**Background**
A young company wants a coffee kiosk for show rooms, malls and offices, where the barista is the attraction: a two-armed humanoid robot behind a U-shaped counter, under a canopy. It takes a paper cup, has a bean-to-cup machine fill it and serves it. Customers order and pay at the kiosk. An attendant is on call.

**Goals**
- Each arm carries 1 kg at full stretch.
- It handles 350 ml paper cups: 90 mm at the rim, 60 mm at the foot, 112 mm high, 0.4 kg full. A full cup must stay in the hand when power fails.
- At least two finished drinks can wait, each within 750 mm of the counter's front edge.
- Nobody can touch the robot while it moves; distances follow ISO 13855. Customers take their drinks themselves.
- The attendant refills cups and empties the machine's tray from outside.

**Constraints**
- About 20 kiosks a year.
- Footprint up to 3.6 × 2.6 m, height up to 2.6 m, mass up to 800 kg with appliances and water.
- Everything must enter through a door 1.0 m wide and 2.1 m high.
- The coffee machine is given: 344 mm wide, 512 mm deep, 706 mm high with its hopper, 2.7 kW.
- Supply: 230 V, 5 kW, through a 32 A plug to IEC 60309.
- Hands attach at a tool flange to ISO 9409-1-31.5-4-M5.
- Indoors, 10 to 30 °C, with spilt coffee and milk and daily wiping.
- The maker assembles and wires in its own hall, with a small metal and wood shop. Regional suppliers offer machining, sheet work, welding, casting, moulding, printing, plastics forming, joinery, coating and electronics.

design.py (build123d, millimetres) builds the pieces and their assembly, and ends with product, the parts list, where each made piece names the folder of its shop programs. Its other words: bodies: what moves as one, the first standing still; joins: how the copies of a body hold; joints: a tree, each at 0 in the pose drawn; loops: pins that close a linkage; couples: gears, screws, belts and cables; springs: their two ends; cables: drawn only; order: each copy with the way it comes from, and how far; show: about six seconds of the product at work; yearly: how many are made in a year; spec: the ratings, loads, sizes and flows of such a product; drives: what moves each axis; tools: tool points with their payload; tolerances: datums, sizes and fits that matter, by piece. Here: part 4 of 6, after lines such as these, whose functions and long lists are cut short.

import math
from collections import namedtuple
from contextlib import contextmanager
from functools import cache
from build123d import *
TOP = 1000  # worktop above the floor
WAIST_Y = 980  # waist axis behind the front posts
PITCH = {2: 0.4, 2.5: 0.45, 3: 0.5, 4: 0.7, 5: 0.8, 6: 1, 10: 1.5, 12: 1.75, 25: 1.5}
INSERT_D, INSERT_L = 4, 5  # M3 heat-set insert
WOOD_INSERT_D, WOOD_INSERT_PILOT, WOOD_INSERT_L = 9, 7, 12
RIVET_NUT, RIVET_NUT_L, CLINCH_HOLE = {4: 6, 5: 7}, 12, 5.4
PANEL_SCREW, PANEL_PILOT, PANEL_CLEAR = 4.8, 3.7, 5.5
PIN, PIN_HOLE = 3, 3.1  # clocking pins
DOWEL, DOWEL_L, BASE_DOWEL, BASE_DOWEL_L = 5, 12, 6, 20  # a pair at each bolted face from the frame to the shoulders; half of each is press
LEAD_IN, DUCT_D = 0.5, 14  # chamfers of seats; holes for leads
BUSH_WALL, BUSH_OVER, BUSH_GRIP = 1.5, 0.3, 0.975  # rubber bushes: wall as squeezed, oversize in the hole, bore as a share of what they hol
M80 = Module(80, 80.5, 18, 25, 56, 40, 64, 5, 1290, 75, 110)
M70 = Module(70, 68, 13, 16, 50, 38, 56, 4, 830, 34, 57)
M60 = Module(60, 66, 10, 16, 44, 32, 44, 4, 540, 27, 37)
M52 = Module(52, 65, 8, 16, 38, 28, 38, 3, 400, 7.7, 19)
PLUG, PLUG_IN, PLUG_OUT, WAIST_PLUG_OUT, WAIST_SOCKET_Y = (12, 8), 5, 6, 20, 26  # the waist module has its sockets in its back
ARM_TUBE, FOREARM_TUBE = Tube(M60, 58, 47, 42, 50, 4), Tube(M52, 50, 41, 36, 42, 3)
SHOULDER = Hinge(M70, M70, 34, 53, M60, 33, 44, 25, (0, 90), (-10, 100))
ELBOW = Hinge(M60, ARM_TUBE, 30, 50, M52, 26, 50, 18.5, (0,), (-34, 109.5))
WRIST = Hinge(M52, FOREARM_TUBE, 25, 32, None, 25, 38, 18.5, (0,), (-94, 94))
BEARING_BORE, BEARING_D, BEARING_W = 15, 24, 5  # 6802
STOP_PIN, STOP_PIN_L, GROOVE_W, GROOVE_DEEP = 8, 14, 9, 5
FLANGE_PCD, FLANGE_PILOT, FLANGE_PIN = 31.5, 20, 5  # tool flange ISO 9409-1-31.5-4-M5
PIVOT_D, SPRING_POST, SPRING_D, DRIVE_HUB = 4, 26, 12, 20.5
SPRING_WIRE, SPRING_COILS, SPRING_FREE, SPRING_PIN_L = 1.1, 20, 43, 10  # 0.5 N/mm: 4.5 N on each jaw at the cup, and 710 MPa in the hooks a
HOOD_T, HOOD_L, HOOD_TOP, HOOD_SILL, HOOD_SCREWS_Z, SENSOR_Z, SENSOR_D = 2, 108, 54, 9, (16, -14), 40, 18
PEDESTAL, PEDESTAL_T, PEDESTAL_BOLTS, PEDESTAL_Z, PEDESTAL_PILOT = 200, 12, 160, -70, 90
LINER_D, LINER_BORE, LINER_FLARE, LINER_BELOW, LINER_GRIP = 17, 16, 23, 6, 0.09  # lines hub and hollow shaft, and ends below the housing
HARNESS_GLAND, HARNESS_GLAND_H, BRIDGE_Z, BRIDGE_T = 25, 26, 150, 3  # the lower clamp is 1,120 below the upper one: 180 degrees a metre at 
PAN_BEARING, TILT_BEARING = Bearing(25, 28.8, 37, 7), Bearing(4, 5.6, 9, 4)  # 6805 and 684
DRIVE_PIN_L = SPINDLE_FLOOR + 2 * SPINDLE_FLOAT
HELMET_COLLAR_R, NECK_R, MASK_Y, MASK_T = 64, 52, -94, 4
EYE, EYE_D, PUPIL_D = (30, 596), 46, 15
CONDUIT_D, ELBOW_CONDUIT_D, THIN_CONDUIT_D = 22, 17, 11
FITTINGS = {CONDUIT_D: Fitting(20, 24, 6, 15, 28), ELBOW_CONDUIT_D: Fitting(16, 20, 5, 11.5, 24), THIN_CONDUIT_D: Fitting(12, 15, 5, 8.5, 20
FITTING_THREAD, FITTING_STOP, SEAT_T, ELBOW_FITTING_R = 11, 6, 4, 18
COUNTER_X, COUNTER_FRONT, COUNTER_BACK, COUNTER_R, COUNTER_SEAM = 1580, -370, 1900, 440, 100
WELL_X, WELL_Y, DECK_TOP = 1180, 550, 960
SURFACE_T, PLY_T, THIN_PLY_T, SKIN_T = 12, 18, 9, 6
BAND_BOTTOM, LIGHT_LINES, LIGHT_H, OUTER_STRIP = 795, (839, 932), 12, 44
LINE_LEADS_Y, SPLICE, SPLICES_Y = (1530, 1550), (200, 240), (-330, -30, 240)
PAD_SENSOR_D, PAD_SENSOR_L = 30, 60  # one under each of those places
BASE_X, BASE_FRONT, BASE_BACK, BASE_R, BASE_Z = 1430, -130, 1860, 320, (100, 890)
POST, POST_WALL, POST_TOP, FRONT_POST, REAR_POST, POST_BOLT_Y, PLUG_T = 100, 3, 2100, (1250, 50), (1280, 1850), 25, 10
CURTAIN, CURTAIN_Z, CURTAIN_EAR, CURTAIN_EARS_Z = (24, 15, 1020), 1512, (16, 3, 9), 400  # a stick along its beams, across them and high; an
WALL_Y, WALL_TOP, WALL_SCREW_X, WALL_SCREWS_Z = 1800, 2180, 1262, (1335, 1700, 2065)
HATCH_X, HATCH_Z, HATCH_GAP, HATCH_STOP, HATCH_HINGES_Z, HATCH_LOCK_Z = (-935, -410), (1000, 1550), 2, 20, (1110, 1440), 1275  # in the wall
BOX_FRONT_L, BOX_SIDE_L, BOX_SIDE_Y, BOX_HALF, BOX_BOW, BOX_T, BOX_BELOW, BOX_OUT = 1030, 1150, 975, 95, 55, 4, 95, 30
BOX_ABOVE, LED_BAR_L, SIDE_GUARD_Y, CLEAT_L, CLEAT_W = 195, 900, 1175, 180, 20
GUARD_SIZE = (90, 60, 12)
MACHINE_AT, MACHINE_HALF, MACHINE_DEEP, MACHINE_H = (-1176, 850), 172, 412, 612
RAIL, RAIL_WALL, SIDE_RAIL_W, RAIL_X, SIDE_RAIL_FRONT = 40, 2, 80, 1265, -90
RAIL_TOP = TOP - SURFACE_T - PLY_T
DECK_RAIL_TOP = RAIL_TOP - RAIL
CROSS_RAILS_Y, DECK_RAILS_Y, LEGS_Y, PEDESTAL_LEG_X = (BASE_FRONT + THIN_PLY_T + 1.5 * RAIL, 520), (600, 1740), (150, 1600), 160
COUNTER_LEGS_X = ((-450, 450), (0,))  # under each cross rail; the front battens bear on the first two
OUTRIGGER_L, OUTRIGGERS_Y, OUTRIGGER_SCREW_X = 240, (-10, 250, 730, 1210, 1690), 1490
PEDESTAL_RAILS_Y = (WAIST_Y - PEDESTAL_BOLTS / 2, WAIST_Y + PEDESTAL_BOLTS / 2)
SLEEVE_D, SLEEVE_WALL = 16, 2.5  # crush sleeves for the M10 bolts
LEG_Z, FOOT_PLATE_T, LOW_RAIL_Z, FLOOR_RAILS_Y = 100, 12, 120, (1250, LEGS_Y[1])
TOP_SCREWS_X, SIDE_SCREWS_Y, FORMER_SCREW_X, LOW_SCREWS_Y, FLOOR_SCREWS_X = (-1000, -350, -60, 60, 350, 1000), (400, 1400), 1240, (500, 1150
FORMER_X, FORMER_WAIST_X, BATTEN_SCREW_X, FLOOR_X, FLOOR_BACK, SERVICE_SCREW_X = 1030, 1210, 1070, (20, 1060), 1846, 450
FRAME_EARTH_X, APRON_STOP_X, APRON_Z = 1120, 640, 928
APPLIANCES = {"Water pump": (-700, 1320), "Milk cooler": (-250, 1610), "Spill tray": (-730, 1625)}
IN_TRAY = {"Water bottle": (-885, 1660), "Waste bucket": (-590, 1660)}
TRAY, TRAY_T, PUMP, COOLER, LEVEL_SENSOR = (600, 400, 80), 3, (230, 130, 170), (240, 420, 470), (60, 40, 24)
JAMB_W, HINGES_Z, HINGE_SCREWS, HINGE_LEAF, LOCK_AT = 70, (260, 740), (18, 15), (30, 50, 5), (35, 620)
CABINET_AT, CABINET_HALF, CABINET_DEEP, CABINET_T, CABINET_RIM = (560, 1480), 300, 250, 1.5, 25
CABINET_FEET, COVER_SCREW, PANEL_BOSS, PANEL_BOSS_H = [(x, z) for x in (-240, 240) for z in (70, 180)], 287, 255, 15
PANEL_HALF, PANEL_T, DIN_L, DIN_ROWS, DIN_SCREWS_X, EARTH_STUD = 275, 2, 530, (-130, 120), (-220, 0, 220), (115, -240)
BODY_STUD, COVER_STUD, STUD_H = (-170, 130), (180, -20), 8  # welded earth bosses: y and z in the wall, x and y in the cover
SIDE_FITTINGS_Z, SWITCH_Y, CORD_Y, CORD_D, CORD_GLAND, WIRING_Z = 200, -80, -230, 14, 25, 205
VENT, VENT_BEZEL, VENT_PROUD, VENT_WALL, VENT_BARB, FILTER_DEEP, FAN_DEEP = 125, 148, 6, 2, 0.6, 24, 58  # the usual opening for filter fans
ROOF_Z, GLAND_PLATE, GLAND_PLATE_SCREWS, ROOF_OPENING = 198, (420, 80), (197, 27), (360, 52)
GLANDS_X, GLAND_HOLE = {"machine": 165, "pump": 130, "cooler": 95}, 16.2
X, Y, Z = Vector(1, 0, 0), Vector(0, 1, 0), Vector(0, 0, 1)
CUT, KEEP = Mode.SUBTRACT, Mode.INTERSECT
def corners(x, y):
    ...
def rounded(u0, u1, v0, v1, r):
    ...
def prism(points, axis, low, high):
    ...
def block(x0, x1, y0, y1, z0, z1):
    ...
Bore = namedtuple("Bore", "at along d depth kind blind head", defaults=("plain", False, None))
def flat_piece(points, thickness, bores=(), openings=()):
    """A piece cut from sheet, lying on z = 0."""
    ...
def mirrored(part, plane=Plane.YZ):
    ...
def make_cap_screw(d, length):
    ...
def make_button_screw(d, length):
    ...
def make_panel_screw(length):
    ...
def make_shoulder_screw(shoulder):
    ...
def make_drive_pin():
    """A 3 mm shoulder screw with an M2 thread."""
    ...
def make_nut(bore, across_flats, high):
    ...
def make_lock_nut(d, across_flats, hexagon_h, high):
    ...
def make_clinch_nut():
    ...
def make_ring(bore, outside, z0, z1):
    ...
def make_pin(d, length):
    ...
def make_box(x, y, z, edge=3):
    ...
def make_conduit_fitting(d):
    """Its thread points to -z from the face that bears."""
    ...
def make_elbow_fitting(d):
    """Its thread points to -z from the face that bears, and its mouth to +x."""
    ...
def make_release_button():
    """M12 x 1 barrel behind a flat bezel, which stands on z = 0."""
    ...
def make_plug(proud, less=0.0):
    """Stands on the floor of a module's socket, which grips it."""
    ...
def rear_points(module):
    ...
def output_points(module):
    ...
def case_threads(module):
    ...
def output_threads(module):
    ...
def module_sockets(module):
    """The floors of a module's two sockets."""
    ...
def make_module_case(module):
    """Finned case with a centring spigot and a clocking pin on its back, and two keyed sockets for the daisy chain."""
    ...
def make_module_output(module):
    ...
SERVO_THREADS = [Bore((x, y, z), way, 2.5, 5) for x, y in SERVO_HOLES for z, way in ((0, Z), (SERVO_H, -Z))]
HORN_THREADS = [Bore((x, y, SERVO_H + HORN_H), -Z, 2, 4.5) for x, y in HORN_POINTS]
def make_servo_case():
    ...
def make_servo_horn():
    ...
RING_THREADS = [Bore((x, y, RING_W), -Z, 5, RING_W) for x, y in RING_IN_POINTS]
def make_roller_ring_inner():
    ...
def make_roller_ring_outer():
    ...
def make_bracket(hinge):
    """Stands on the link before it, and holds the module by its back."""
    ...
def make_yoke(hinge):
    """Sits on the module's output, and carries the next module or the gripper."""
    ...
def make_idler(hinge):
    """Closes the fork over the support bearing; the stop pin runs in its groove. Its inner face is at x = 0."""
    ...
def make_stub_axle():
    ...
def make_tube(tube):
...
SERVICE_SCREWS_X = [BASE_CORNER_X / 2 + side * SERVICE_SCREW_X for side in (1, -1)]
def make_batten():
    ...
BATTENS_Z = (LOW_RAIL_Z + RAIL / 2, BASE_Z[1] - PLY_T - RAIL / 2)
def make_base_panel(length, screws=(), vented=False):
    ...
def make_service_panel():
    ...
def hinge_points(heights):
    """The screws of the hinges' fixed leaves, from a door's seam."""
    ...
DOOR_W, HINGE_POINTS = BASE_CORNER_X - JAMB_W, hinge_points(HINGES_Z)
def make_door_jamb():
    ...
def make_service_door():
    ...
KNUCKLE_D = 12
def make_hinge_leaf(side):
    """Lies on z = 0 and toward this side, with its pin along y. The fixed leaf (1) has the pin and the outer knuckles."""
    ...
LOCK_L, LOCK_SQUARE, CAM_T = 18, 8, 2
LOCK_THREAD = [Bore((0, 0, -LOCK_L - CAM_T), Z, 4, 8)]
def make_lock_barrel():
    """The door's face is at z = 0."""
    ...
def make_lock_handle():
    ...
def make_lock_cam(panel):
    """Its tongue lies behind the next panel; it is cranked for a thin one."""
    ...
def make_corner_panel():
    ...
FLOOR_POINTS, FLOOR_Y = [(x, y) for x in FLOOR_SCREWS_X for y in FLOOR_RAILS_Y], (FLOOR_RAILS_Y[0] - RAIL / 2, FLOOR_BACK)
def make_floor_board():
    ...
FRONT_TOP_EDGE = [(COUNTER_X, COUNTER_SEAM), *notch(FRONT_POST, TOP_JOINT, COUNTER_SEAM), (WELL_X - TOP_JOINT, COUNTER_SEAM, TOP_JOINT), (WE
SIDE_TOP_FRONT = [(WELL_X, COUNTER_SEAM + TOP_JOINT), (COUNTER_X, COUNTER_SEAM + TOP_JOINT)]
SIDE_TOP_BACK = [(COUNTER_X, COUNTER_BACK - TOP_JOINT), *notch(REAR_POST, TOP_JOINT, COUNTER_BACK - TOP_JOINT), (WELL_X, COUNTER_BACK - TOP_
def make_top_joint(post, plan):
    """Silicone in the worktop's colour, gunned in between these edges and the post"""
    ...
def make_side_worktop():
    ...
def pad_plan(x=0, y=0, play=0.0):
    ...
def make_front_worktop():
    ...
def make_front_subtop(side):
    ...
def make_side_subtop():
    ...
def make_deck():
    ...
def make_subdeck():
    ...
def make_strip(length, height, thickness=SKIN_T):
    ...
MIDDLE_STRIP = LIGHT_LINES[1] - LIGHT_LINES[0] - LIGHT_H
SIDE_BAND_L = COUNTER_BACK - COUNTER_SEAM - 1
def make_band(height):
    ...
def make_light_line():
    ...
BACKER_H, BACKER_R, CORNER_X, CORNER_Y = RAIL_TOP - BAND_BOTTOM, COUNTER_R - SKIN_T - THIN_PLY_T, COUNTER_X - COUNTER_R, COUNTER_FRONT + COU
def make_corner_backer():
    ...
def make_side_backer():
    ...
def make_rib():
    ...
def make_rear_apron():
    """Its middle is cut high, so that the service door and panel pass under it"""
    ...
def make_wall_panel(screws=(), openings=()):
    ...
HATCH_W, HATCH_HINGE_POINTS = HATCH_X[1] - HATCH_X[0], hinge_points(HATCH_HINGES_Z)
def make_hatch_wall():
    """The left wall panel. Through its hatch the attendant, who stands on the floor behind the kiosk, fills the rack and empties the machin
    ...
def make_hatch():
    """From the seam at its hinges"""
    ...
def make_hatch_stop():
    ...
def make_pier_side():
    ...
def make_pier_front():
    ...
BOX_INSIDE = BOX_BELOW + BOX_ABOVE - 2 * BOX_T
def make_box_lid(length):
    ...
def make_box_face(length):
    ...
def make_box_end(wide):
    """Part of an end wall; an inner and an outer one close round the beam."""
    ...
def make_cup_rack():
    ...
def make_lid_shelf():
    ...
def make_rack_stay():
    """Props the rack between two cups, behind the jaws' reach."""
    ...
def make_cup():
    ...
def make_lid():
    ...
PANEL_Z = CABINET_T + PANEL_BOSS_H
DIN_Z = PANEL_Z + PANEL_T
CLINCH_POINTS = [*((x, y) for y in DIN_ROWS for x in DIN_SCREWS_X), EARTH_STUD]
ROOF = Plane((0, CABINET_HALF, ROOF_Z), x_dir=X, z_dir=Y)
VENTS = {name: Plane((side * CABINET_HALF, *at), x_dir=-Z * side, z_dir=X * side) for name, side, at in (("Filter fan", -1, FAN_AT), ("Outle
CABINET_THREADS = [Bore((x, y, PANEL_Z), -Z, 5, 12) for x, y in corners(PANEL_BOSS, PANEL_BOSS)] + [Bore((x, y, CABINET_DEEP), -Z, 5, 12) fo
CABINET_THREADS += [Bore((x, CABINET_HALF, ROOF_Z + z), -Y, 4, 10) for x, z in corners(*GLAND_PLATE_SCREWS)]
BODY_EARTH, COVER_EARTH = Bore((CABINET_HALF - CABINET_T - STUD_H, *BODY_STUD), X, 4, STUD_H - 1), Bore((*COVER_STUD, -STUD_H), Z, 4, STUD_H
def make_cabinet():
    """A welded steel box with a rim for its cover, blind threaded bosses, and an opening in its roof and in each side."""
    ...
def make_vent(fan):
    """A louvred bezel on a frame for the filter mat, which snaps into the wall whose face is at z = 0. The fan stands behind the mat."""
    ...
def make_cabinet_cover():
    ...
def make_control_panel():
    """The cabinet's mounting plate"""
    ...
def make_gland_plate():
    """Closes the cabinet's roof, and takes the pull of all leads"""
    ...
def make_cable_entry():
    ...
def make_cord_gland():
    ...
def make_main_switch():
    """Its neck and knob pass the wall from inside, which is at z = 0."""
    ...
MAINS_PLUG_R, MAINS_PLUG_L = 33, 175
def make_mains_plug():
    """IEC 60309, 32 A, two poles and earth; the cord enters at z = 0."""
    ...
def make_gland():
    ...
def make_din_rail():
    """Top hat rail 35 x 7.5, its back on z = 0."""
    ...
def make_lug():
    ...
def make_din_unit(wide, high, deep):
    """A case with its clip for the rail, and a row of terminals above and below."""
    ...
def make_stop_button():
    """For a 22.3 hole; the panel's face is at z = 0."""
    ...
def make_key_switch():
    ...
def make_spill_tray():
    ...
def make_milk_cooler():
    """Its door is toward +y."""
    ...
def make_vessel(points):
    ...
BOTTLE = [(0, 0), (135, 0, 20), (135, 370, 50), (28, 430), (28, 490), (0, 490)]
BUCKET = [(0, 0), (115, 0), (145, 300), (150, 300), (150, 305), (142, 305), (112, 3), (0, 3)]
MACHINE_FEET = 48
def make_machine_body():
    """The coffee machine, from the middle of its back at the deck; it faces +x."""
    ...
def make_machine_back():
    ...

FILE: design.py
def make_machine_front():
    x, half = MACHINE_DEEP, MACHINE_HALF - 2
    with BuildPart() as front:
        add(prism([(x, MACHINE_FEET), (x + 100, MACHINE_FEET + 10), (x + 100, 112, 5), (x + 22, 116), (x + 22, 322), (x + 58, 322), (x + 72, 405), (x + 50, MACHINE_H - 4), (x, MACHINE_H - 4)], "y", -half, half))
        add(prism(rounded(x + 30, x + 96, -48, 48, 8), "z", 322, 404))  # spout
        add([block(x + 32, x + 92, y - 3, y + 3, 106, 120) for y in range(-120, 121, 20)], mode=CUT)  # drip grid
    return front.part


def make_hopper():
    with BuildPart() as hopper:
        add(prism(rounded(150, 365, -125, 70, 20), "z", 0, 84))
        add(prism(rounded(140, 385, -133, 78, 24), "z", 84, 94))
    return hopper.part


# ================================================================ pieces
PIECES, MAKERS = {}, {}
ALUMINIUM, STEEL, SHEET_ALUMINIUM = "aluminium 6061-T6", "mild steel S235", "aluminium 5052-H32"
GREEN, WHITE, BLACK = "#4fb51e paint", "#ece8de paint", "#141416 paint"
SILVER, DARK, FRAME_GREY, BEIGE = "anodised aluminium", "#1c1c1f paint", "dark grey paint", "#c4b69e paint"
SURFACE, BAND, WENGE, OPAL = "#d9d4c6 plastic", "#c9bda6 plastic", "#3a2b27 paint", "#eaf6f2 plastic"


def made(name, maker, material, finish, **more):
    MAKERS[name], PIECES[name] = maker, {"folder": name.lower().replace(" ", "_"), "material": material, "finish": finish, **more}


def bought(name, maker, sold_as, threads=(), male=False, pitch=None, **more):
    listed = [{"male": male, "d": t.d, "pitch": pitch or PITCH[t.d], "from": tuple(t.at), "to": tuple(Vector(t.at) + t.along * t.depth)} for t in threads]
    MAKERS[name], PIECES[name] = maker, {"bought": sold_as, **more, **({"threads": listed} if listed else {})}


for module in (M80, M70, M60, M52):
    sold_as = f"joint module {module.d} x {module.length}: 48 V brushless motor, strain wave reducer 100:1, brake, two encoders, CAN driver with safe stop, speed and position"
    bought(f"Module {module.d} case", lambda m=module: make_module_case(m), sold_as, case_threads(module), finish="#26262a paint", material="aluminium", grams=round(0.8 * module.grams))
    bought(f"Module {module.d} output", lambda m=module: make_module_output(m), sold_as, output_threads(module), finish="steel", material="steel", grams=round(0.2 * module.grams))
SERVOS = {"Neck": (0.8, 4.1, 353, 76), "Grip": (0.8, 4.1, 353, 76)}  # rated and stall torque, ratio, grams
for name, (_, stall, ratio, grams) in SERVOS.items():
    sold_as = f"serial-bus servo 12 V, {stall} N m, gearbox {ratio}:1, magnetic encoder"
    bought(f"{name} servo case", make_servo_case, sold_as, SERVO_THREADS, finish="black plastic", material="aluminium", grams=grams)
    bought(f"{name} servo horn", make_servo_horn, sold_as, HORN_THREADS, finish="aluminium", material="aluminium", grams=6)
ROLLER_RING = "crossed roller bearing RU85, 55 x 120 x 15, sealed"
bought("Roller ring inner", make_roller_ring_inner, ROLLER_RING, RING_THREADS, finish="steel", material="steel", grams=380)
bought("Roller ring outer", make_roller_ring_outer, ROLLER_RING, finish="steel", material="steel", grams=620)
bought("Bearing inner ring", lambda: make_ring(BEARING_BORE, 17.9, 0, BEARING_W), "BEARING 6802")
bought("Bearing outer ring", lambda: make_ring(18, BEARING_D, 0, BEARING_W), "BEARING 6802")
for name, sizes, number in (("Pan", PAN_BEARING, 6805), ("Tilt", TILT_BEARING, 684)):
    bought(f"{name} bearing inner ring", lambda b=sizes: make_ring(b.bore, b.ring - 0.1, 0, b.w), f"BEARING {number}")
    bought(f"{name} bearing outer ring", lambda b=sizes: make_ring(b.ring, b.d, 0, b.w), f"BEARING {number}")
for name, proud, grams in (("Module plug", PLUG_OUT, 2), ("Waist plug", WAIST_PLUG_OUT, 4)):
    bought(name, lambda proud=proud: make_plug(proud), f"keyed plug 12 x 8 x {PLUG_IN + proud} with six crimp contacts, 8 A", finish="black plastic", material="PA6", grams=grams)
for d, fitting in FITTINGS.items():
    bought(f"Conduit fitting {d}", lambda d=d: make_conduit_fitting(d), f"swivel gland for corrugated conduit {d}, M{fitting.thread} x 1.5", [Bore((0, 0, 0), -Z, fitting.thread, FITTING_THREAD)], True, 1.5,
           finish="black plastic", material="PA6")
    bought(f"Fitting nut M{fitting.thread}", lambda f=fitting: make_nut(f.thread, f.nut, f.nut_h), f"lock nut M{fitting.thread} x 1.5", [Bore((0, 0, 0), Z, fitting.thread, fitting.nut_h)], False, 1.5,
           finish="black plastic", material="PA6")
for d in (CONDUIT_D, ELBOW_CONDUIT_D):
    bought(f"Conduit elbow {d}", lambda d=d: make_elbow_fitting(d), f"swivelling 90 degree gland for corrugated conduit {d}, M{FITTINGS[d].thread} x 1.5",
           [Bore((0, 0, 0), -Z, FITTINGS[d].thread, FITTING_THREAD)], True, 1.5, finish="black plastic", material="PA6")
bought("Release button", make_release_button, "push button M12 x 1, flat, one make contact", [Bore((0, 0, 0), -Z, 12, FITTING_THREAD)], True, 1, finish="black plastic", material="PA6", grams=4)
bought("Button nut", lambda: make_nut(12, FITTINGS[THIN_CONDUIT_D].nut, 3), "lock nut M12 x 1", [Bore((0, 0, 0), Z, 12, 3)], False, 1, finish="steel", material="brass")
bought("Waist liner", make_waist_liner, f"PTFE tube {LINER_D} x {LINER_BORE}, flared at one end", finish="white plastic", material="PTFE")
bought("Harness gland", make_harness_gland, "cable gland M25 x 1.5 with a four-hole insert", [Bore((0, 0, 0), -Z, HARNESS_GLAND, 9)], True, finish="black plastic", material="PA6")
bought("Drive pin", make_drive_pin, f"precision shoulder screw {PIN} x {DRIVE_PIN_L}, M2", [Bore((0, 0, -DRIVE_PIN_L), -Z, 2, 4)], True, finish="steel", material="steel")
for d, length in ((PIN, 8), (STOP_PIN, STOP_PIN_L), (FLANGE_PIN, 10), (DOWEL, DOWEL_L), (BASE_DOWEL, BASE_DOWEL_L)):
    bought(f"Pin {d}x{length}", lambda d=d, length=length: make_pin(d, length), f"ISO2338 {d}x{length}")
bought("Black screw M3x10", lambda: make_button_screw(3, 10), "ISO7380 M3x10", finish="blackened steel")
bought("Insert M3", lambda: make_ring(3, INSERT_D, -INSERT_L, 0), f"INSERT M3x{INSERT_L}")
bought("Lock nut M10", lambda: make_lock_nut(10, 16, 8.4, 11.4), "ISO7040 M10")
bought("Lock nut M5", lambda: make_lock_nut(5, 8, 4.7, 6.2), "ISO7040 M5")
bought("Washer M5", lambda: make_ring(5.3, 10, 0, 1), "ISO7089 M5")
bought("Clinch nut M4", make_clinch_nut, "CLINCH M4")
for d in (4, 5):
    bought(f"Rivet nut M{d}", lambda d=d: make_ring(d, RIVET_NUT[d], -RIVET_NUT_L, 0), f"knurled rivet nut M{d}, flush head", [Bore((0, 0, -4), -Z, d, RIVET_NUT_L - 4)], finish="zinc steel", material="steel")
bought("Wood insert M5", lambda: make_ring(5, WOOD_INSERT_D, -WOOD_INSERT_L, 0), "screw-in insert for wood M5", [Bore((0, 0, 0), -Z, 5, WOOD_INSERT_L)], finish="zinc steel", material="steel")
PIECES["Wood insert M5"]["threads"].append({"male": True, "d": WOOD_INSERT_D, "pitch": -2.5, "from": (0, 0, 0), "to": (0, 0, -WOOD_INSERT_L)})
for length in (5, 8, SPRING_PIN_L):
    bought(f"Shoulder screw 4x{length}", lambda length=length: make_shoulder_screw(length), f"precision shoulder screw 4 x {length}, M3", [Bore((0, 0, -length), -Z, 3, 4)], True, finish="steel", material="steel")
bought("Cup sensor", lambda: make_barrel_sensor(30), "optical cup sensor M18, 12 V", [Bore((0, 0, 0), -Z, SENSOR_D, 30)], True, 1, finish="#3c3a30 plastic", material="brass", grams=22)
bought("Sensor nut", lambda: make_nut(SENSOR_D, 24, 4), "lock nut M18 x 1", [Bore((0, 0, 0), Z, SENSOR_D, 4)], False, 1, finish="steel", material="brass", grams=7)
bought("Pad sensor", lambda: make_pin(PAD_SENSOR_D, PAD_SENSOR_L), "capacitive cup sensor 30 mm, smooth barrel, range 25 mm, 24 V", finish="black plastic", material="PBT", grams=80)
bought("Speaker", make_speaker, "loudspeaker 40 mm, 50 ohm, 1 W", finish="black plastic", material="steel", grams=24)
bought("Levelling foot", make_levelling_foot, "levelling castor, wheel 50, 250 kg, M12 x 15", [Bore((0, 0, CASTOR_H), Z, 12, CASTOR_STUD)], True, finish="aluminium", material="aluminium", grams=650)
bought("Light line", make_light_line, "flexible LED line with opal diffuser 6 x 12, 24 V 50 W", finish="#c8f4ff plastic", material="PVC", grams=620)
bought("LED bar", lambda: make_box(LED_BAR_L, 24, 10), "LED bar 24 V 14 W", finish="white plastic", material="aluminium", grams=180)
bought("Guard sensor", lambda: make_box(*GUARD_SIZE), "safety radar sensor that detects a person's breathing, 24 V, two channels, field set by zones", finish="white plastic", material="ABS", grams=110)
for name, sizes in (("Front curtain", (*CURTAIN[:2], -X)), ("Side curtain", (*CURTAIN[1::-1], Z))):
    bought(name, lambda sizes=sizes: make_curtain(*sizes), f"twin stick of a type 4 safety light curtain 24 V, 14 mm resolution, {CURTAIN[2]} high, with two ears", finish="aluminium", material="aluminium", grams=420)
for name, post, plan in (("Front joint", FRONT_POST, [*FRONT_TOP_EDGE, (WELL_X, WELL_Y), *SIDE_TOP_FRONT]), ("Rear joint", REAR_POST, [*SIDE_TOP_BACK, (WELL_X, COUNTER_BACK), (COUNTER_X, COUNTER_BACK)])):
    bought(name, lambda post=post, plan=plan: make_top_joint(post, plan), "neutral silicone sealant for food areas, 25% movement", finish="#d9d4c6 rubber", material="silicone")
PANEL_THREAD = [Bore((0, 0, 0), -Z, 22, 30)]
bought("Panel nut", lambda: make_nut(22, 27, 5), "lock nut M22 x 1.5", [Bore((0, 0, 0), Z, 22, 5)], False, 1.5, finish="black plastic", material="PA6", grams=2)
bought("Stop button", make_stop_button, "emergency stop button 22 mm, low head, two break contacts", PANEL_THREAD, True, 1.5, finish="red plastic", material="PA6", grams=60)
bought("Reset button", make_key_switch, "key switch 22 mm, spring return, one make contact", PANEL_THREAD, True, 1.5, finish="blue plastic", material="PA6", grams=60)
bought("Release switch", make_key_switch, "key switch 22 mm, two positions, two make contacts", PANEL_THREAD, True, 1.5, finish="chrome", material="zinc", grams=60)
bought("Order terminal", make_terminal, "order and payment terminal 24 V 8 W with touch screen, card reader and mobile modem", finish="black plastic", material="PC", grams=260)
bought("Level sensor", lambda: make_box(*LEVEL_SENSOR), "ultrasonic level sensor 24 V, range 1 m", finish="black plastic", material="PBT", grams=60)
bought("Main switch", make_main_switch, "main switch 230 V 32 A, two poles, for a 22 mm hole", [Bore((0, 0, 0), Z, 22, 12)], True, 1.5, finish="red plastic", material="PA6", grams=130)
bought("Mains plug", make_mains_plug, "plug IEC 60309 230 V 32 A, 2P+E, with cord grip", finish="blue plastic", material="PA6", grams=230)
bought("Cord gland", make_cord_gland, "cable gland M25 x 1.5 for cords of 11 to 17", [Bore((0, 0, 0), -Z, CORD_GLAND, 9)], True, 1.5, finish="black plastic", material="PA6")
bought("Cord gland nut", lambda: make_nut(CORD_GLAND, 32, 6), "lock nut M25 x 1.5", [Bore((0, 0, 0), Z, CORD_GLAND, 6)], False, 1.5, finish="grey plastic", material="PA6")
bought("Cable entry", make_cable_entry, "rubber grommet plate for 30 leads, IP54", finish="black rubber", material="rubber EPDM")
bought("Cabinet", make_cabinet, "steel enclosure 600 x 600 x 250 with an earth boss, IP54", [*CABINET_THREADS, BODY_EARTH], finish="light grey paint", material="steel")
bought("Cabinet cover", make_cabinet_cover, "screwed steel cover 600 x 600 with its gasket and an earth boss", [COVER_EARTH], finish="light grey paint", material="steel")
bought("Filter fan", lambda: make_vent(True), f"filter fan 24 V 5 W, 55 m3/h, IP54, snaps into {VENT} x {VENT}", finish="light grey plastic", material="ABS V0", grams=450)
bought("Outlet filter", lambda: make_vent(False), f"outlet filter with its mat, IP54, snaps into {VENT} x {VENT}", finish="light grey plastic", material="ABS V0", grams=140)
for kind, sold_as in (("Hinge", "surface hinge 60 x 50"), ("Switch hinge", "surface hinge 60 x 50 with a safety switch, two break contacts")):
    for leaf, side in (("fixed", 1), ("door", -1)):
        bought(f"{kind} {leaf} leaf", lambda side=side: make_hinge_leaf(side), sold_as, finish="chrome", material="zinc")
DOOR_LOCK = "quarter-turn lock M22 with wing handle, key and detent"
bought("Lock barrel", make_lock_barrel, DOOR_LOCK, [Bore((0, 0, 0), -Z, 22, LOCK_L - 0.1)], True, 1.5, finish="chrome", material="zinc")
bought("Lock handle", make_lock_handle, DOOR_LOCK, LOCK_THREAD, finish="chrome", material="zinc")
bought("Lock cam", lambda: make_lock_cam(THIN_PLY_T), "cranked cam for an 8 mm square", finish="zinc steel", material="steel")
bought("Hatch cam", lambda: make_lock_cam(PLY_T), "straight cam for an 8 mm square", finish="zinc steel", material="steel")
bought("Wide washer M4", lambda: make_ring(4.3, 12, 0, 1), "wide washer ISO 7093, 4.3 x 12 x 1", finish="zinc steel", material="steel")
bought("Cable gland", make_gland, "GLAND M16")
bought("Gland nut", lambda: make_nut(16, 22, 5), "lock nut M16 x 1.5", [Bore((0, 0, 0), Z, 16, 5)], False, 1.5, finish="grey plastic", material="PA6", grams=1)
bought("Earth lock washer", lambda: make_ring(4.3, 8, 0, 0.5), "toothed lock washer DIN 6798 A4.3", finish="zinc steel", material="steel")
bought("Earth lug", make_lug, "earth ring lug M4", finish="tin", material="copper")
bought("DIN rail", make_din_rail, "DIN rail 35 x 7.5, EN 60715", finish="zinc steel", material="steel")
DinUnit = namedtuple("DinUnit", "sold_as rail places wide high deep grams")
DIN_UNITS = {
    "Breaker": DinUnit("residual current breaker 230 V 40 A, 30 mA, with circuit breakers of 16 A, 16 A and 6 A", 0, [205], 108, 85, 72, 650),
    "Earth block": DinUnit("earth terminal block with twelve clamps of 4 mm2, bonded to its rail", 0, [110], 72, 70, 46, 160),
    "Mains contactor": DinUnit("safety contactor, two poles 230 V 20 A, coil 24 V", 0, [45], 45, 80, 85, 320),
    "Supply 48 V": DinUnit("power supply 230 V to 48 V 960 W with brake chopper, for parallel use", 0, [-50, -170], 110, 125, 150, 2400),
    "End clamp": DinUnit("screw end clamp for DIN rail", 0, [10, -110, -230], 10, 50, 45, 15),
    "Supply 24 V": DinUnit("power supply 230 V to 24 V 360 W", 1, [230], 63, 125, 125, 1100),
    "Supply 12 V": DinUnit("power supply 230 V to 12 V 120 W", 1, [172], 40, 125, 114, 600),
    "Fuse block": DinUnit("fuse terminal block, eight ways, 58 V", 1, [116], 60, 70, 60, 180),
    "Contactor": DinUnit("double safety contactor, two poles 48 V 50 A, coil 24 V", 1, [39], 90, 80, 85, 800),
    "Servo relay": DinUnit("safety relay, two force-guided contacts in series, 12 V 10 A, coil 24 V", 1, [-19], 22, 100, 115, 180),
    "Safety relay": DinUnit("configurable safety controller 24 V with CANopen Safety, sixteen inputs of two channels and six outputs", 1, [-65], 67, 100, 115, 420),
    "Motion monitor": DinUnit("safe kinematics module 24 V with CANopen Safety, 13 axes, safe zones and speeds of tool and elbow", 0, [-248], 22, 100, 115, 200),
    "Computer": DinUnit("industrial computer 24 V 40 W with four CAN ports, three serial ports and I/O", 1, [-181], 160, 120, 70, 1200),
}
for name, sizes in DIN_UNITS.items():
    bought(name, lambda u=sizes: make_din_unit(u.wide, u.high, u.deep), sizes.sold_as, finish="light grey plastic", material="PC", grams=sizes.grams)
bought("Spill tray", make_spill_tray, "spill tray 600 x 400 x 80", finish="grey plastic", material="PP")
bought("Water bottle", lambda: make_vessel(BOTTLE), "water bottle 19 l", finish="#9cc8e8 plastic", material="PET", grams=19700)
bought("Water pump", lambda: make_box(*PUMP, 25), "bottled water pump 230 V 30 W", finish="white plastic", material="ABS", grams=1900)
bought("Waste bucket", lambda: make_vessel(BUCKET), "waste bucket 15 l", finish="grey plastic", material="PP", grams=550)
bought("Milk cooler", make_milk_cooler, "milk cooler 230 V 65 W", finish="black paint", material="steel", grams=14000)
MACHINE = "bean-to-cup coffee machine 230 V 2700 W with thermostat and thermal fuse"
bought("Coffee machine body", make_machine_body, MACHINE, finish="#55554f paint", material="steel", grams=27000)
bought("Coffee machine back", make_machine_back, MACHINE, finish="stainless steel", material="steel", grams=900)
bought("Coffee machine front", make_machine_front, MACHINE, finish="#17171a plastic", material="ABS", grams=3200)
bought("Coffee machine hopper", make_hopper, MACHINE, finish="#4a3a34 plastic", material="PC", grams=1200)
bought("Coffee machine canister", lambda: make_box(115, 190, 92, 6), MACHINE, finish="#70757a plastic", material="PP", grams=700)
bought("Coffee machine nozzle", lambda: make_ring(6, 13, -70, 0), MACHINE, finish="white plastic", material="PP", grams=10)
bought("Coffee machine lock", lambda: make_ring(5, 26, 0, 3), MACHINE, finish="chrome", material="zinc", grams=10)
bought("Cup", make_cup, "paper cup 350 ml", finish="#2b2b2e plastic", inside="white plastic", material="card", grams=12, prop=True)
bought("Lid", make_lid, "cup lid 90 mm", finish="white plastic", material="PP", grams=4, prop=True)

for name, hinge, finish in (("Shoulder", SHOULDER, DARK), ("Elbow", ELBOW, DARK), ("Wrist", WRIST, SILVER)):
    made(f"{name} bracket", lambda h=hinge: make_bracket(h), ALUMINIUM, finish)
    made(f"{name} yoke", lambda h=hinge: make_yoke(h), ALUMINIUM, finish)
    made(f"{name} idler", lambda h=hinge: make_idler(h), ALUMINIUM, finish)
made("Stub axle", make_stub_axle, "stainless steel 303", "stainless steel")
made("Upper arm tube", lambda: make_tube(ARM_TUBE), ALUMINIUM, DARK)
made("Forearm tube", lambda: make_tube(FOREARM_TUBE), ALUMINIUM, DARK)
made("Palm", make_palm, ALUMINIUM, SILVER)
made("Drive sector", lambda: make_lever("drive"), "aluminium 7075-T6", SILVER)
made("Idle sector", lambda: make_lever("idle"), "aluminium 7075-T6", SILVER)
made("Finger link", lambda: make_lever("link"), "acetal (POM)", "#e8e4da plastic")
made("Finger", make_finger, ALUMINIUM, SILVER)
made("Gear guard", make_gear_guard, "PA12", "grey plastic")
made("Jaw shoe", make_jaw_shoe, "PA12", "#e8e4da plastic")
made("Finger pad", make_finger_pad, "rubber EPDM", "#d8d4cc rubber")
made("Jaw spring", lambda: make_ring(SPRING_D - 2 * SPRING_WIRE, SPRING_D, 0, SPRING_L), "stainless steel 304", "stainless steel")
made("Outer hood", lambda: make_hood(1), SHEET_ALUMINIUM, SILVER)
made("Inner hood", lambda: make_hood(-1), SHEET_ALUMINIUM, SILVER)
made("Pedestal plate", make_pedestal_plate, STEEL, FRAME_GREY)
made("Waist housing", make_waist_housing, ALUMINIUM, SILVER)
made("Waist hub", make_waist_hub, ALUMINIUM, SILVER)
made("Waist shim", make_waist_shim, "stainless steel 304", "stainless steel")
made("Spine foot", make_spine_foot, STEEL, FRAME_GREY)
made("Spine shelf", make_spine_shelf, STEEL, FRAME_GREY)
made("Arm plate", make_arm_plate, ALUMINIUM, SILVER)
made("Chest plate", make_chest_plate, ALUMINIUM, SILVER)
made("Neck plate", make_neck_plate, ALUMINIUM, SILVER)
made("Neck housing", make_neck_housing, ALUMINIUM, SILVER)
made("Neck spindle", make_neck_spindle, ALUMINIUM, SILVER)
made("Sleeve carrier", make_sleeve_carrier, "PA12", "grey plastic")
made("Neck bracket", make_neck_bracket, SHEET_ALUMINIUM, SILVER)
made("Head bracket", make_head_bracket, SHEET_ALUMINIUM, SILVER)
made("Torso board", lambda: make_board(TORSO_BOARD_OUTLINE, BOARD_POINTS), "FR4", "green plastic")
made("Face board", lambda: make_board(FACE_BOARD_OUTLINE, FACE_BOARD_POINTS), "FR4", "black plastic")
made("Board mount", make_board_mount, "PA12", "grey plastic")
for name, maker, finish in (
    ("yoke", make_left_yoke, WHITE), ("chest", make_left_chest, GREEN), ("back", make_left_back, BLACK), ("belly", make_left_belly, BLACK), ("flank", make_left_flank, BLACK),
    ("cap", make_left_cap, GREEN), ("forearm shell", make_left_forearm_shell, GREEN), ("helmet", make_left_helmet, GREEN),
):
    made(f"Left {name}", maker, "PA12", finish)
    made(f"Right {name}", lambda maker=maker: mirrored(maker()), "PA12", finish)

for name, maker, finish in (
    ("Waist collar", make_waist_collar, BLACK), ("Inner cap", make_inner_cap, GREEN), ("Arm cover front", make_arm_cover_front, GREEN), ("Arm cover back", make_arm_cover_back, GREEN),
    ("Cuff", make_cuff, GREEN), ("Flank tab", make_flank_tab, BLACK), ("Neck sleeve", make_neck_sleeve, BLACK), ("Ear disc", make_ear_disc, BLACK), ("Head frame", make_head_frame, BLACK), ("Beam cap", make_beam_cap, BEIGE),
):
    made(name, maker, "PA12", finish)
made("Face window", make_face_window, "PC", "clear")
made("Eye guide", lambda: make_ring(PUPIL_D, EYE_D, 0, MASK_T), "acrylic", "#22c8ff plastic")
made("Brow guide", lambda: make_light_guide(brow_face()), "acrylic", "#f4ecff plastic")
made("Smile guide", lambda: make_light_guide(smile_face()), "acrylic", "#f4ecff plastic")
for name, sizes in RAILS.items():
    made(name, lambda sizes=sizes: make_box_tube(*sizes), STEEL, BEIGE if "post" in name or "beam" in name else FRAME_GREY)
made("Crush sleeve", lambda: make_ring(SLEEVE_D - 2 * SLEEVE_WALL, SLEEVE_D, 0, RAIL), STEEL, FRAME_GREY)
made("Harness bridge", make_harness_bridge, STEEL, FRAME_GREY)
made("Foot plate", make_foot_plate, STEEL, FRAME_GREY)
made("Post plug", make_post_plug, STEEL, BEIGE)
made("Former", make_former, "plywood", "plywood")
made("Batten", make_batten, "pine", "pine")
made("Floor board", make_floor_board, "plywood", "plywood")
made("Front panel", lambda: make_base_panel(2 * BASE_CORNER_X), "plywood", WENGE)
made("Side panel", lambda: make_base_panel(BASE_CORNERS_Y[1] - BASE_CORNERS_Y[0]), "plywood", WENGE)
made("Service panel", make_service_panel, "plywood", WENGE)
made("Service door", make_service_door, "plywood", WENGE)
made("Door jamb", make_door_jamb, "plywood", WENGE)
made("Corner panel", make_corner_panel, "plywood", WENGE)
made("Left subtop", lambda: make_front_subtop(-1), "plywood", "plywood")
made("Right subtop", lambda: make_front_subtop(1), "plywood", "plywood")
made("Side subtop", make_side_subtop, "plywood", "plywood")
made("Subdeck", make_subdeck, "plywood", "plywood")
made("Rib", make_rib, "plywood", "plywood")
made("Splice", lambda: make_strip(*SPLICE, PLY_T), "plywood", "plywood")
made("Front backer", lambda: make_strip(2 * CORNER_X, BACKER_H, THIN_PLY_T), "plywood", "plywood")
made("Corner backer", make_corner_backer, "plywood", "plywood")
made("Side backer", make_side_backer, "plywood", "plywood")
# Deck, worktops and bands are cast acrylic sheet, coloured through, which is cleaned with soap and polished when it is scratched.
made("Deck", make_deck, "acrylic", SURFACE)
made("Front worktop", make_front_worktop, "acrylic", SURFACE)
made("Side worktop", make_side_worktop, "acrylic", SURFACE)
made("Pad", lambda: flat_piece(pad_plan(), SURFACE_T), "acrylic", "#0c0c0e plastic")
LIPPING_H = TOP - SURFACE_T - DECK_TOP
made("Front lipping", lambda: make_strip(2 * WELL_X, LIPPING_H), "acrylic", SURFACE)
made("Side lipping", lambda: make_strip(COUNTER_BACK - WELL_Y, LIPPING_H), "acrylic", SURFACE)
made("Outer band", lambda: make_band(OUTER_STRIP), "acrylic", BAND)
made("Middle band", lambda: make_band(MIDDLE_STRIP), "acrylic", BAND)
made("Outer side band", lambda: make_strip(SIDE_BAND_L, OUTER_STRIP), "acrylic", BAND)
made("Middle side band", lambda: make_strip(SIDE_BAND_L, MIDDLE_STRIP), "acrylic", BAND)
made("Rear apron", make_rear_apron, "acrylic", BAND)
made("Wall panel", make_wall_panel, "plywood", WENGE)
made("Hatch wall", make_hatch_wall, "plywood", WENGE)
made("Hatch", make_hatch, "plywood", WENGE)
made("Hatch stop", make_hatch_stop, "plywood", WENGE)
made("Pier side", make_pier_side, "plywood", WENGE)
made("Pier front", make_pier_front, "plywood", WENGE)
for name, length in (("Front", BOX_FRONT_L), ("Side", BOX_SIDE_L)):
    made(f"{name} box lid", lambda length=length: make_box_lid(length), "acrylic", OPAL)
    made(f"{name} box face", lambda length=length: make_box_face(length), "acrylic", OPAL)
    made(f"{name} box back", lambda length=length: make_strip(length, BOX_INSIDE, BOX_T), "acrylic", OPAL)
made("Box cleat", lambda: make_strip(CLEAT_W, CLEAT_L, BOX_T), "acrylic", OPAL)
made("Inner box end", lambda: make_box_end(BOX_HALF - BOX_T - BOX_OUT), "acrylic", OPAL)
made("Outer box end", lambda: make_box_end(BOX_HALF - BOX_T + BOX_OUT), "acrylic", OPAL)
made("Cup rack", make_cup_rack, "stainless steel 304", "stainless steel")
made("Rack stay", make_rack_stay, "stainless steel 304", BLACK)
made("Lid shelf", make_lid_shelf, "stainless steel 304", BLACK)
made("Button plate", make_button_plate, "stainless steel 304", "#f2c500 paint")
made("Control panel", make_control_panel, "galvanised steel DX51D", "zinc steel")
made("Gland plate", make_gland_plate, "galvanised steel DX51D", "zinc steel")

# ================================================================ where each copy goes, in the order of assembly
PLACES, BODIES, JOINS, STEPS = {}, {"kiosk": []}, [], [[]]
JOINTS, DRIVES, LOOPS, COUPLES, SPRINGS, TOOLS, CABLES = [], [], [], [], [], [], []
ROBOT = Pos(0, WAIST_Y, TOP)
HERE = Location()


def frame(origin, z, x=X):
    return Plane(origin, x_dir=x, z_dir=z).location


def point(place, at=(0, 0, 0)):
    return [round(v, 4) for v in (place * Pos(at)).position]


def direction(place, way):
    return [round(v, 6) for v in (place * Pos(way)).position - place.position]


def copy_of(piece, place, body):
    PLACES.setdefault(piece, []).append(place)
    name = f"{piece}-{len(PLACES[piece])}"
    BODIES.setdefault(body, []).append(name)
    return name


def step(names, way, travel):
    STEPS[-1].append({"put": names, "from": way, "travel": travel})


def and_before(*moves):
    """The last step's way in has further straight moves, counted outward."""
    last = STEPS[-1][-1]
    last["path"] = [[last["travel"] * v for v in last.pop("from")], *map(list, moves)]
    del last["travel"]


def join(name, how, *others):
    JOINS.extend([name, other, how] for other in others)


def put(piece, place, body="kiosk", way=Z, travel=150, **joins):
    """One copy, which comes in along its own direction `way`. Each keyword names a kind of join, and the copy or copies it joins."""
    name = copy_of(piece, place, body)
    step([name], direction(place, way), travel)
    for how, others in joins.items():
        join(name, how, *([others] if isinstance(others, str) else others))
    return name


def fit(piece, places, body, travel, way=Z, **joins):
    """Small parts; those that come from one side go in at one step."""
    sides = {}
    for place in places:
        name = copy_of(piece, place, body)
        sides.setdefault(tuple(direction(place, way)), []).append(name)
        for how, other in joins.items():
            join(name, how, other)
    for side, names in sides.items():
        step(names, list(side), travel)
    return [name for names in sides.values() for name in names]


def heads(place, points, out):
    return [place * Plane(at, z_dir=out).location for at in points]


def screws(kind, d, length, places, body="kiosk", travel=None):
    standard, maker = {"Cap": (f"ISO4762 M{d}x{length}", make_cap_screw), "Button": (f"ISO7380 M{d}x{length}", make_button_screw)}[kind]
    name = f"{kind} screw M{d}x{length}"
    bought(name, lambda: maker(d, length), standard)
    return fit(name, places, body, travel or length + d + 2)


def panel_screws(length, places, travel=None):
    name = f"Panel screw {length}"
    bought(name, lambda: make_panel_screw(length), f"TAPPING {PANEL_SCREW}x{length}")
    return fit(name, places, "kiosk", travel or length + 6)


def bush(length, place, holder, body="kiosk", d=DUCT_D):
    """Lines a hole that leads pass; `place` is at its outer end."""
    name = f"Grommet {d:g}x{length}"
    bought(name, lambda: make_ring(round(BUSH_GRIP * (d - 2 * BUSH_WALL), 1), d + BUSH_OVER, -length, 0), f"rubber grommet sleeve for a {d:g} hole, {length} long", finish="black rubber", material="rubber EPDM")
    return put(name, place, body, travel=length + 6, press=holder)


def conduit_end(sizes):
    """Where a conduit ends in its fitting."""
    if sizes.mouth:
        return tuple(Vector(sizes.at) + (Vector(sizes.along) + Vector(sizes.mouth)) * ELBOW_FITTING_R)
    return tuple(Vector(sizes.at) + Vector(sizes.along) * FITTING_STOP)


def conduit_fittings(sockets, place, side, body):
    for (x, y, z), (u, v, w), d, _, mouth in sockets:
        seat = place * frame((side * x, y, z), (side * u, v, w), Z)
        put(f"Fitting nut M{FITTINGS[d].thread}", seat * frame((0, 0, -SEAT_T), -Z), body, travel=22)
        if mouth:
            put(f"Conduit elbow {d}", place * frame((side * x, y, z), (side * u, v, w), (side * mouth[0], *mouth[1:])), body, travel=FITTING_THREAD + 4)
        else:
            put(f"Conduit fitting {d}", seat, body, travel=FITTING_THREAD + 4)


def dowels(holder, places, body):
    """Pressed into their seats; `places` lie in the face of the joint, and point out of the holder."""
    fit(f"Pin {DOWEL}x{DOWEL_L}", [place * Pos(0, 0, -DOWEL_L / 2) for place in places], body, DOWEL_L + 3, press=holder)


def inserts(shell, places, body):
    fit("Insert M3", places, body, INSERT_L + 3, press=shell)


@contextmanager
def aside(name, way, travel):
    """Built on the bench, then put in as one."""
    STEPS.append([])
    yield
    steps = STEPS.pop()
    STEPS[-1].append({"group": name, "steps": steps})
    step([f"@{name}"], way, travel)


def unit(fixed, moving, place, turned_place, bodies, way, travel):
    names = [copy_of(fixed, place, bodies[0]), copy_of(moving, turned_place, bodies[1])]
    step(names, direction(place, way), travel)
    return names


def hinge_joint(name, bodies, place, axis, limits, at=(0, 0, 0), **more):
    JOINTS.append({"name": name, "type": "hinge", "on": bodies[0], "moves": bodies[1], "at": point(place, at), "axis": direction(place, axis), "range": list(limits), **more})


def module_on(module, place, turned_place, bodies, joint, speed, plate, plugged=None):
    """A joint module, screwed by its back to a plate of this thickness. An arm's module has a plug in the socket that faces the way `plugged`."""
    names = unit(f"Module {module.d} case", f"Module {module.d} output", place, turned_place, bodies, Z, 12)
    length = {3.8: 10, 4.8: 10, 9: 16, 10: 16}[round(plate, 1)]
    screws("Cap", module.screw, length, heads(place, [(x, y, -plate) for x, y in rear_points(module)], -Z), bodies[0])
    floors = [place * floor.location for floor in module_sockets(module)]
    if plugged:
        put("Module plug", max(floors, key=lambda floor: plugged.dot(Vector(direction(floor, Z)))), bodies[0], travel=PLUG_IN + 2, press=names[0])
    else:
        fit("Waist plug", floors, bodies[0], 30, press=names[0])
    DRIVES.append({"joint": joint, "by": names, "rated": module.rated, "peak": module.peak, "speed": speed, "brake": True})


def on_output(module, place, body, plate):
    length = {3.8: 10, 4.8: 10, 8: 14, 9: 16, 13: 20}[round(plate, 1)]
    screws("Cap", module.screw, length, heads(place, [(x, y, module.length + plate) for x, y in output_points(module)], Z), body)


def servo_on(kind, place, turned_place, bodies, joint, speed, way):
    names = unit(f"{kind} servo case", f"{kind} servo horn", place, turned_place, bodies, way, 45)
    DRIVES.append({"joint": joint, "by": names, "rated": SERVOS[kind][0], "peak": SERVOS[kind][1], "speed": speed, "brake": False})


# ---- frame
BRIDGE = Pos(0, WAIST_Y, BRIDGE_Z)


def build_frame():
    low_z, deck_z, top_z = LOW_RAIL_Z + RAIL / 2, DECK_RAIL_TOP - RAIL / 2, RAIL_TOP - RAIL / 2
    legs, pedestal_legs, low_sides, feet = {}, [], [], []

    def leg(piece, x, y, rail):
        name = put(piece, frame((x, y, LEG_Z), Y, Z), way=-X, weld=rail)
        put("Foot plate", Pos(x, y, LEG_Z - FOOT_PLATE_T), way=-Z, travel=20, weld=name)
        feet.append(Pos(x, y, 0))
        return name

    # MIG welded upside down in a jig. The bare frame passes a door of 1 x 2.1 m on its side; posts, canopy and joinery go on where the kiosk is to stand, and it then rolls on its castors.
    with aside("frame", [0, 0, 1], 100):
        sides = [put("Side rail", frame((RAIL_X, SIDE_RAIL_FRONT, top_z), Z, Y))]
        cross = [put("Cross rail", Pos(-CROSS_HALF, y, top_z), weld=sides[0]) for y in CROSS_RAILS_Y]
        sides.append(put("Side rail", frame((-RAIL_X, SIDE_RAIL_FRONT, top_z), -Z, Y), weld=cross))
        for side, rail in zip((1, -1), sides):
            fit("Crush sleeve", [Pos(side * x, y, RAIL_TOP - RAIL) for x, y in POST_BOLTS], "kiosk", 50, weld=rail)
        for y in DECK_RAILS_Y:
            put("Deck rail", Pos(-DECK_HALF, y, deck_z), way=-Z, weld=sides)
        for y in PEDESTAL_RAILS_Y:
            rail = put("Pedestal rail", Pos(-DECK_HALF, y, deck_z), way=-Z, weld=sides)
            fit("Crush sleeve", [Pos(side * PEDESTAL_BOLTS / 2, y, DECK_RAIL_TOP - RAIL) for side in (1, -1)], "kiosk", 50, weld=rail)
            pedestal_legs += [leg("Pedestal leg", side * PEDESTAL_LEG_X, y, rail) for side in (1, -1)]
        put("Harness bridge", BRIDGE, way=X, travel=400, weld=pedestal_legs)
        for side, rail in zip((1, -1), sides):
            legs[side] = [leg("Leg", side * RAIL_X, y, rail) for y in LEGS_Y]
            low_sides.append(put("Low side rail", frame((side * RAIL_X, LEGS_Y[0] + RAIL / 2, low_z), Z, Y), weld=legs[side]))
            fit("Outrigger", [frame((side * DECK_HALF, y, top_z), Z, X * side) for y in OUTRIGGERS_Y], "kiosk", 50, X, weld=rail)
        put("Low cross rail", Pos(RAIL / 2 - RAIL_X, FLOOR_RAILS_Y[0], low_z), weld=low_sides)
        for k, y in enumerate(LEGS_Y):
            put("Low cross rail", Pos(RAIL / 2 - RAIL_X, y, low_z), weld=[legs[1][k], legs[-1][k]])
        for rail, y, places in zip(cross, CROSS_RAILS_Y, COUNTER_LEGS_X):
            for x in places:
                leg("Leg", x, y, rail)
        fit("Levelling foot", feet, "kiosk", 40, -Z)


def flipped(side, z, thickness):
    """A flat piece drawn for the right side; turned over, it serves on the left."""
    return Pos(0, 0, z) if side > 0 else Pos(0, 0, z + thickness) * Rot(0, 180, 0)


FLOOR_Z = LOW_RAIL_Z + RAIL + PLY_T
CABINET = frame((*CABINET_AT, FLOOR_Z + CABINET_HALF), Y, -X)
PLUG_PLACE = frame((300, COUNTER_BACK, MAINS_PLUG_R), X, Z)
FRAME_EARTH = Pos(FRAME_EARTH_X, LEGS_Y[1], LOW_RAIL_Z + RAIL) * Rot(0, 0, -90)
BODY_LUG, COVER_LUG = CABINET * frame(BODY_EARTH.at, -X, -Z), CABINET * frame((*COVER_STUD, CABINET_DEEP - STUD_H), -Z, -Y)


def earth_stud(place, length, travel=None):
    put("Earth lock washer", place, travel=20)
    put("Earth lug", place * Pos(0, 0, 0.5), travel=20)
    screws("Button", 4, length, [place * Pos(0, 0, 1.3)], travel=travel)


def panel_fitting(piece, place, thickness):
    """A 22 mm fitting, with its nut behind the panel whose face is at `place`."""
    put(piece, place, travel=70)
    put("Panel nut", place * Pos(0, 0, -thickness - 5), way=-Z, travel=60)


def build_cabinet():
    panel, roof = CABINET * Pos(0, 0, PANEL_Z), CABINET * ROOF.location
    put("Cabinet", CABINET, travel=450)
    panel_screws(16, heads(CABINET, [(x, CABINET_T - CABINET_HALF, z) for x, z in CABINET_FEET], Y), 60)
    and_before([450 * v for v in direction(CABINET, Z)])
    earth_stud(BODY_LUG, 6, 2 * CABINET_RIM)
    and_before([200 * v for v in direction(CABINET, Z)])
    with aside("control panel", direction(CABINET, Z), 260):
        plate = put("Control panel", panel)
        fit("Clinch nut M4", heads(panel, [(x, y, 0) for x, y in CLINCH_POINTS], -Z), "kiosk", 10, press=plate)
        rails = [put("DIN rail", CABINET * Pos(0, y, DIN_Z)) for y in DIN_ROWS]
        screws("Button", 4, 6, [CABINET * Pos(x, y, DIN_Z + 1) for y in DIN_ROWS for x in DIN_SCREWS_X])
        earth_stud(CABINET * Pos(*EARTH_STUD, DIN_Z), 6)
        for name, sizes in DIN_UNITS.items():
            fit(name, [CABINET * Pos(x, DIN_ROWS[sizes.rail], DIN_Z) for x in sizes.places], "kiosk", 150, snap=rails[sizes.rail])
    screws("Button", 5, 10, [panel * Pos(x, y, PANEL_T) for x, y in corners(PANEL_BOSS, PANEL_BOSS)])
    with aside("gland plate", [0, 0, 1], 20):
        put("Cable entry", roof, travel=15, press=put("Gland plate", roof))
        fit("Cable gland", [roof * Pos(x, 0, PANEL_T) for x in GLANDS_X.values()], "kiosk", 20)
        fit("Gland nut", heads(roof, [(x, 0, 0) for x in GLANDS_X.values()], -Z), "kiosk", 20)
    screws("Button", 4, 8, [roof * Pos(x, y, PANEL_T) for x, y in corners(*GLAND_PLATE_SCREWS)])
    switch, gland = (CABINET * frame((CABINET_HALF, y, SIDE_FITTINGS_Z), X, Y) for y in (SWITCH_Y, CORD_Y))
    put("Main switch", switch * Pos(0, 0, -CABINET_T), way=-Z, travel=70)
    and_before([120 * v for v in direction(CABINET, Z)])
    put("Panel nut", switch, travel=45)
    put("Cord gland", gland, travel=20)
    put("Cord gland nut", gland * frame((0, 0, -CABINET_T), -Z), travel=20)
    for piece, wall in VENTS.items():
        put(piece, CABINET * wall.location, travel=FAN_DEEP + 10, snap=latest("Cabinet"))
    with aside("cabinet cover", direction(CABINET, Z), 30):
        put("Cabinet cover", CABINET * Pos(0, 0, CABINET_DEEP))
        earth_stud(COVER_LUG, 6)
    screws("Button", 5, 10, [CABINET * Pos(x, y, CABINET_DEEP + CABINET_T) for x, y in corners(COVER_SCREW, COVER_SCREW)])
    put("Mains plug", PLUG_PLACE, way=-Y)


def build_services():
    boards = {}
    for side in (1, -1):
        boards[side] = put("Floor board", flipped(side, FLOOR_Z - PLY_T, PLY_T), way=Z * side)
        panel_screws(25, [Pos(side * x, y, FLOOR_Z) for x, y in FLOOR_POINTS])
    put("Rivet nut M4", FRAME_EARTH, travel=16, crimp=latest("Low cross rail"))  # the coat is masked round it
    earth_stud(FRAME_EARTH, 12)
    for name, (x, y) in APPLIANCES.items():
        put(name, Pos(x, y, FLOOR_Z), rests=boards[-1])
    for name, (x, y) in IN_TRAY.items():
        put(name, Pos(x, y, FLOOR_Z + TRAY_T), rests=latest("Spill tray"))


def rear_panel(middle):
    return frame((middle, BASE_BACK - THIN_PLY_T, 0), Y, -X)


def fit_cam(piece, lock, body):
    put(piece, lock, body, -Z, 20)
    end = lock * frame((0, 0, -LOCK_L - CAM_T), -Z)
    put("Wide washer M4", end, body, travel=10)
    screws("Button", 4, 8, [end * Pos(0, 0, 1)], body)


def build_door(name, piece, place, seam, lock, heights, hinges, jamb_t, opens, cam=None):
    """A door of thin plywood with its lock and hinges. `seam` and `lock` lie in its outer face."""
    points = hinge_points(heights)

    def bolt_leaves(side, body, t):
        screws("Button", 5, {THIN_PLY_T: 25, PLY_T: 35}[t], [seam * Pos(side * u, z, HINGE_LEAF[2]) for u, z in points], body)
        for small, depth in (("Washer M5", t), ("Lock nut M5", t + 1)):
            fit(small, heads(seam, [(side * u, z, -depth) for u, z in points], -Z), body, 20)

    with aside(name, [0, 1, 0], 150):
        put(piece, place, name)
        parts = unit("Lock barrel", "Lock handle", lock, lock, (name, f"{name} lock"), Z, 30)
        put("Panel nut", lock * Pos(0, 0, -THIN_PLY_T - 5), name, -Z, 20)
        if cam:
            fit_cam(cam, lock, f"{name} lock")
        for kind, z in zip(hinges, heights):
            unit(f"{kind} fixed leaf", f"{kind} door leaf", seam * Pos(0, z, 0), seam * Pos(0, z, 0), ("kiosk", name), Z, 20)
        bolt_leaves(-1, name, THIN_PLY_T)
    bolt_leaves(1, "kiosk", jamb_t)
    hinge_joint(name, ("kiosk", name), seam, Y, (0, opens), (0, heights[0], KNUCKLE_D / 2), after={f"{name} lock": 90}, holds_by="hand")
    hinge_joint(f"{name} lock", (name, f"{name} lock"), lock, Z, (0, 90), holds_by=parts)


def build_service_door():
    """Milk, water and waste stand right behind it."""
    seam, lock = rear_panel(-DOOR_W) * Pos(0, 0, THIN_PLY_T), rear_panel(-LOCK_AT[0]) * Pos(0, LOCK_AT[1], THIN_PLY_T)
    build_door("door", "Service door", rear_panel(-DOOR_W / 2), seam, lock, HINGES_Z, ("Hinge", "Hinge"), THIN_PLY_T, 157, "Lock cam")


def build_hatch(wall):
    seam = frame((HATCH_X[0], WALL_Y, 0), Y, -X)
    for z in (HATCH_Z[0], HATCH_Z[1] - HATCH_STOP):
        put("Hatch stop", seam * Pos(HATCH_STOP - HATCH_W, z, -PLY_T), travel=30, glue=wall)
    lock = seam * Pos(LOCK_AT[0] - HATCH_W, HATCH_LOCK_Z, 0)
    build_door("hatch", "Hatch", seam * Pos(0, 0, -THIN_PLY_T), seam, lock, HATCH_HINGES_Z, ("Switch hinge", "Hinge"), PLY_T, 163.5)
    fit_cam("Hatch cam", lock, "hatch lock")  # from the front, once the hatch is hung


def build_base():
    formers = {}
    for side in (1, -1):
        formers[side] = [put("Former", flipped(side, z, PLY_T), way=X, travel=400) for z in (LOW_RAIL_Z - PLY_T, BASE_Z[1] - PLY_T)]
        panel_screws(16, [Pos(side * RAIL_X, y, LOW_RAIL_Z + RAIL_WALL) for y in LOW_SCREWS_Y], 60)
        panel_screws(25, heads(HERE, [(side * FORMER_SCREW_X, y, BASE_Z[1] - PLY_T) for y in DECK_RAILS_Y], -Z))
    battens = {}
    for way, y in zip((-1, 1), BATTENS_Y):
        battens[way] = [put("Batten", Pos(-BASE_CORNER_X, y, z), way=Y * way) for z in BATTENS_Z]
        for z, out in zip(BATTENS_Z, (1, -1)):
            panel_screws(55, heads(HERE, [(side * BATTEN_SCREW_X, y, z + out * RAIL / 2) for side in (1, -1)], Z * out))
    fit("Wood insert M5", heads(HERE, [(x, BASE_BACK - THIN_PLY_T, z) for x in SERVICE_SCREWS_X for z in BATTENS_Z], Y), "kiosk", 20)
    put("Front panel", frame((0, BASE_FRONT + THIN_PLY_T, 0), -Y), glue=battens[-1])
    put("Door jamb", rear_panel(JAMB_W / 2 - BASE_CORNER_X), glue=battens[1])
    for side in (1, -1):
        put("Side panel", frame((side * (BASE_X - THIN_PLY_T), sum(BASE_CORNERS_Y) / 2, 0), X * side, Y * side), glue=formers[side])
        for y, turn in zip(BASE_CORNERS_Y, (-90, 0) if side > 0 else (180, 90)):
            put("Corner panel", Pos(side * BASE_CORNER_X, y, BASE_Z[0]) * Rot(0, 0, turn), way=(X + Y).normalized(), glue=formers[side])
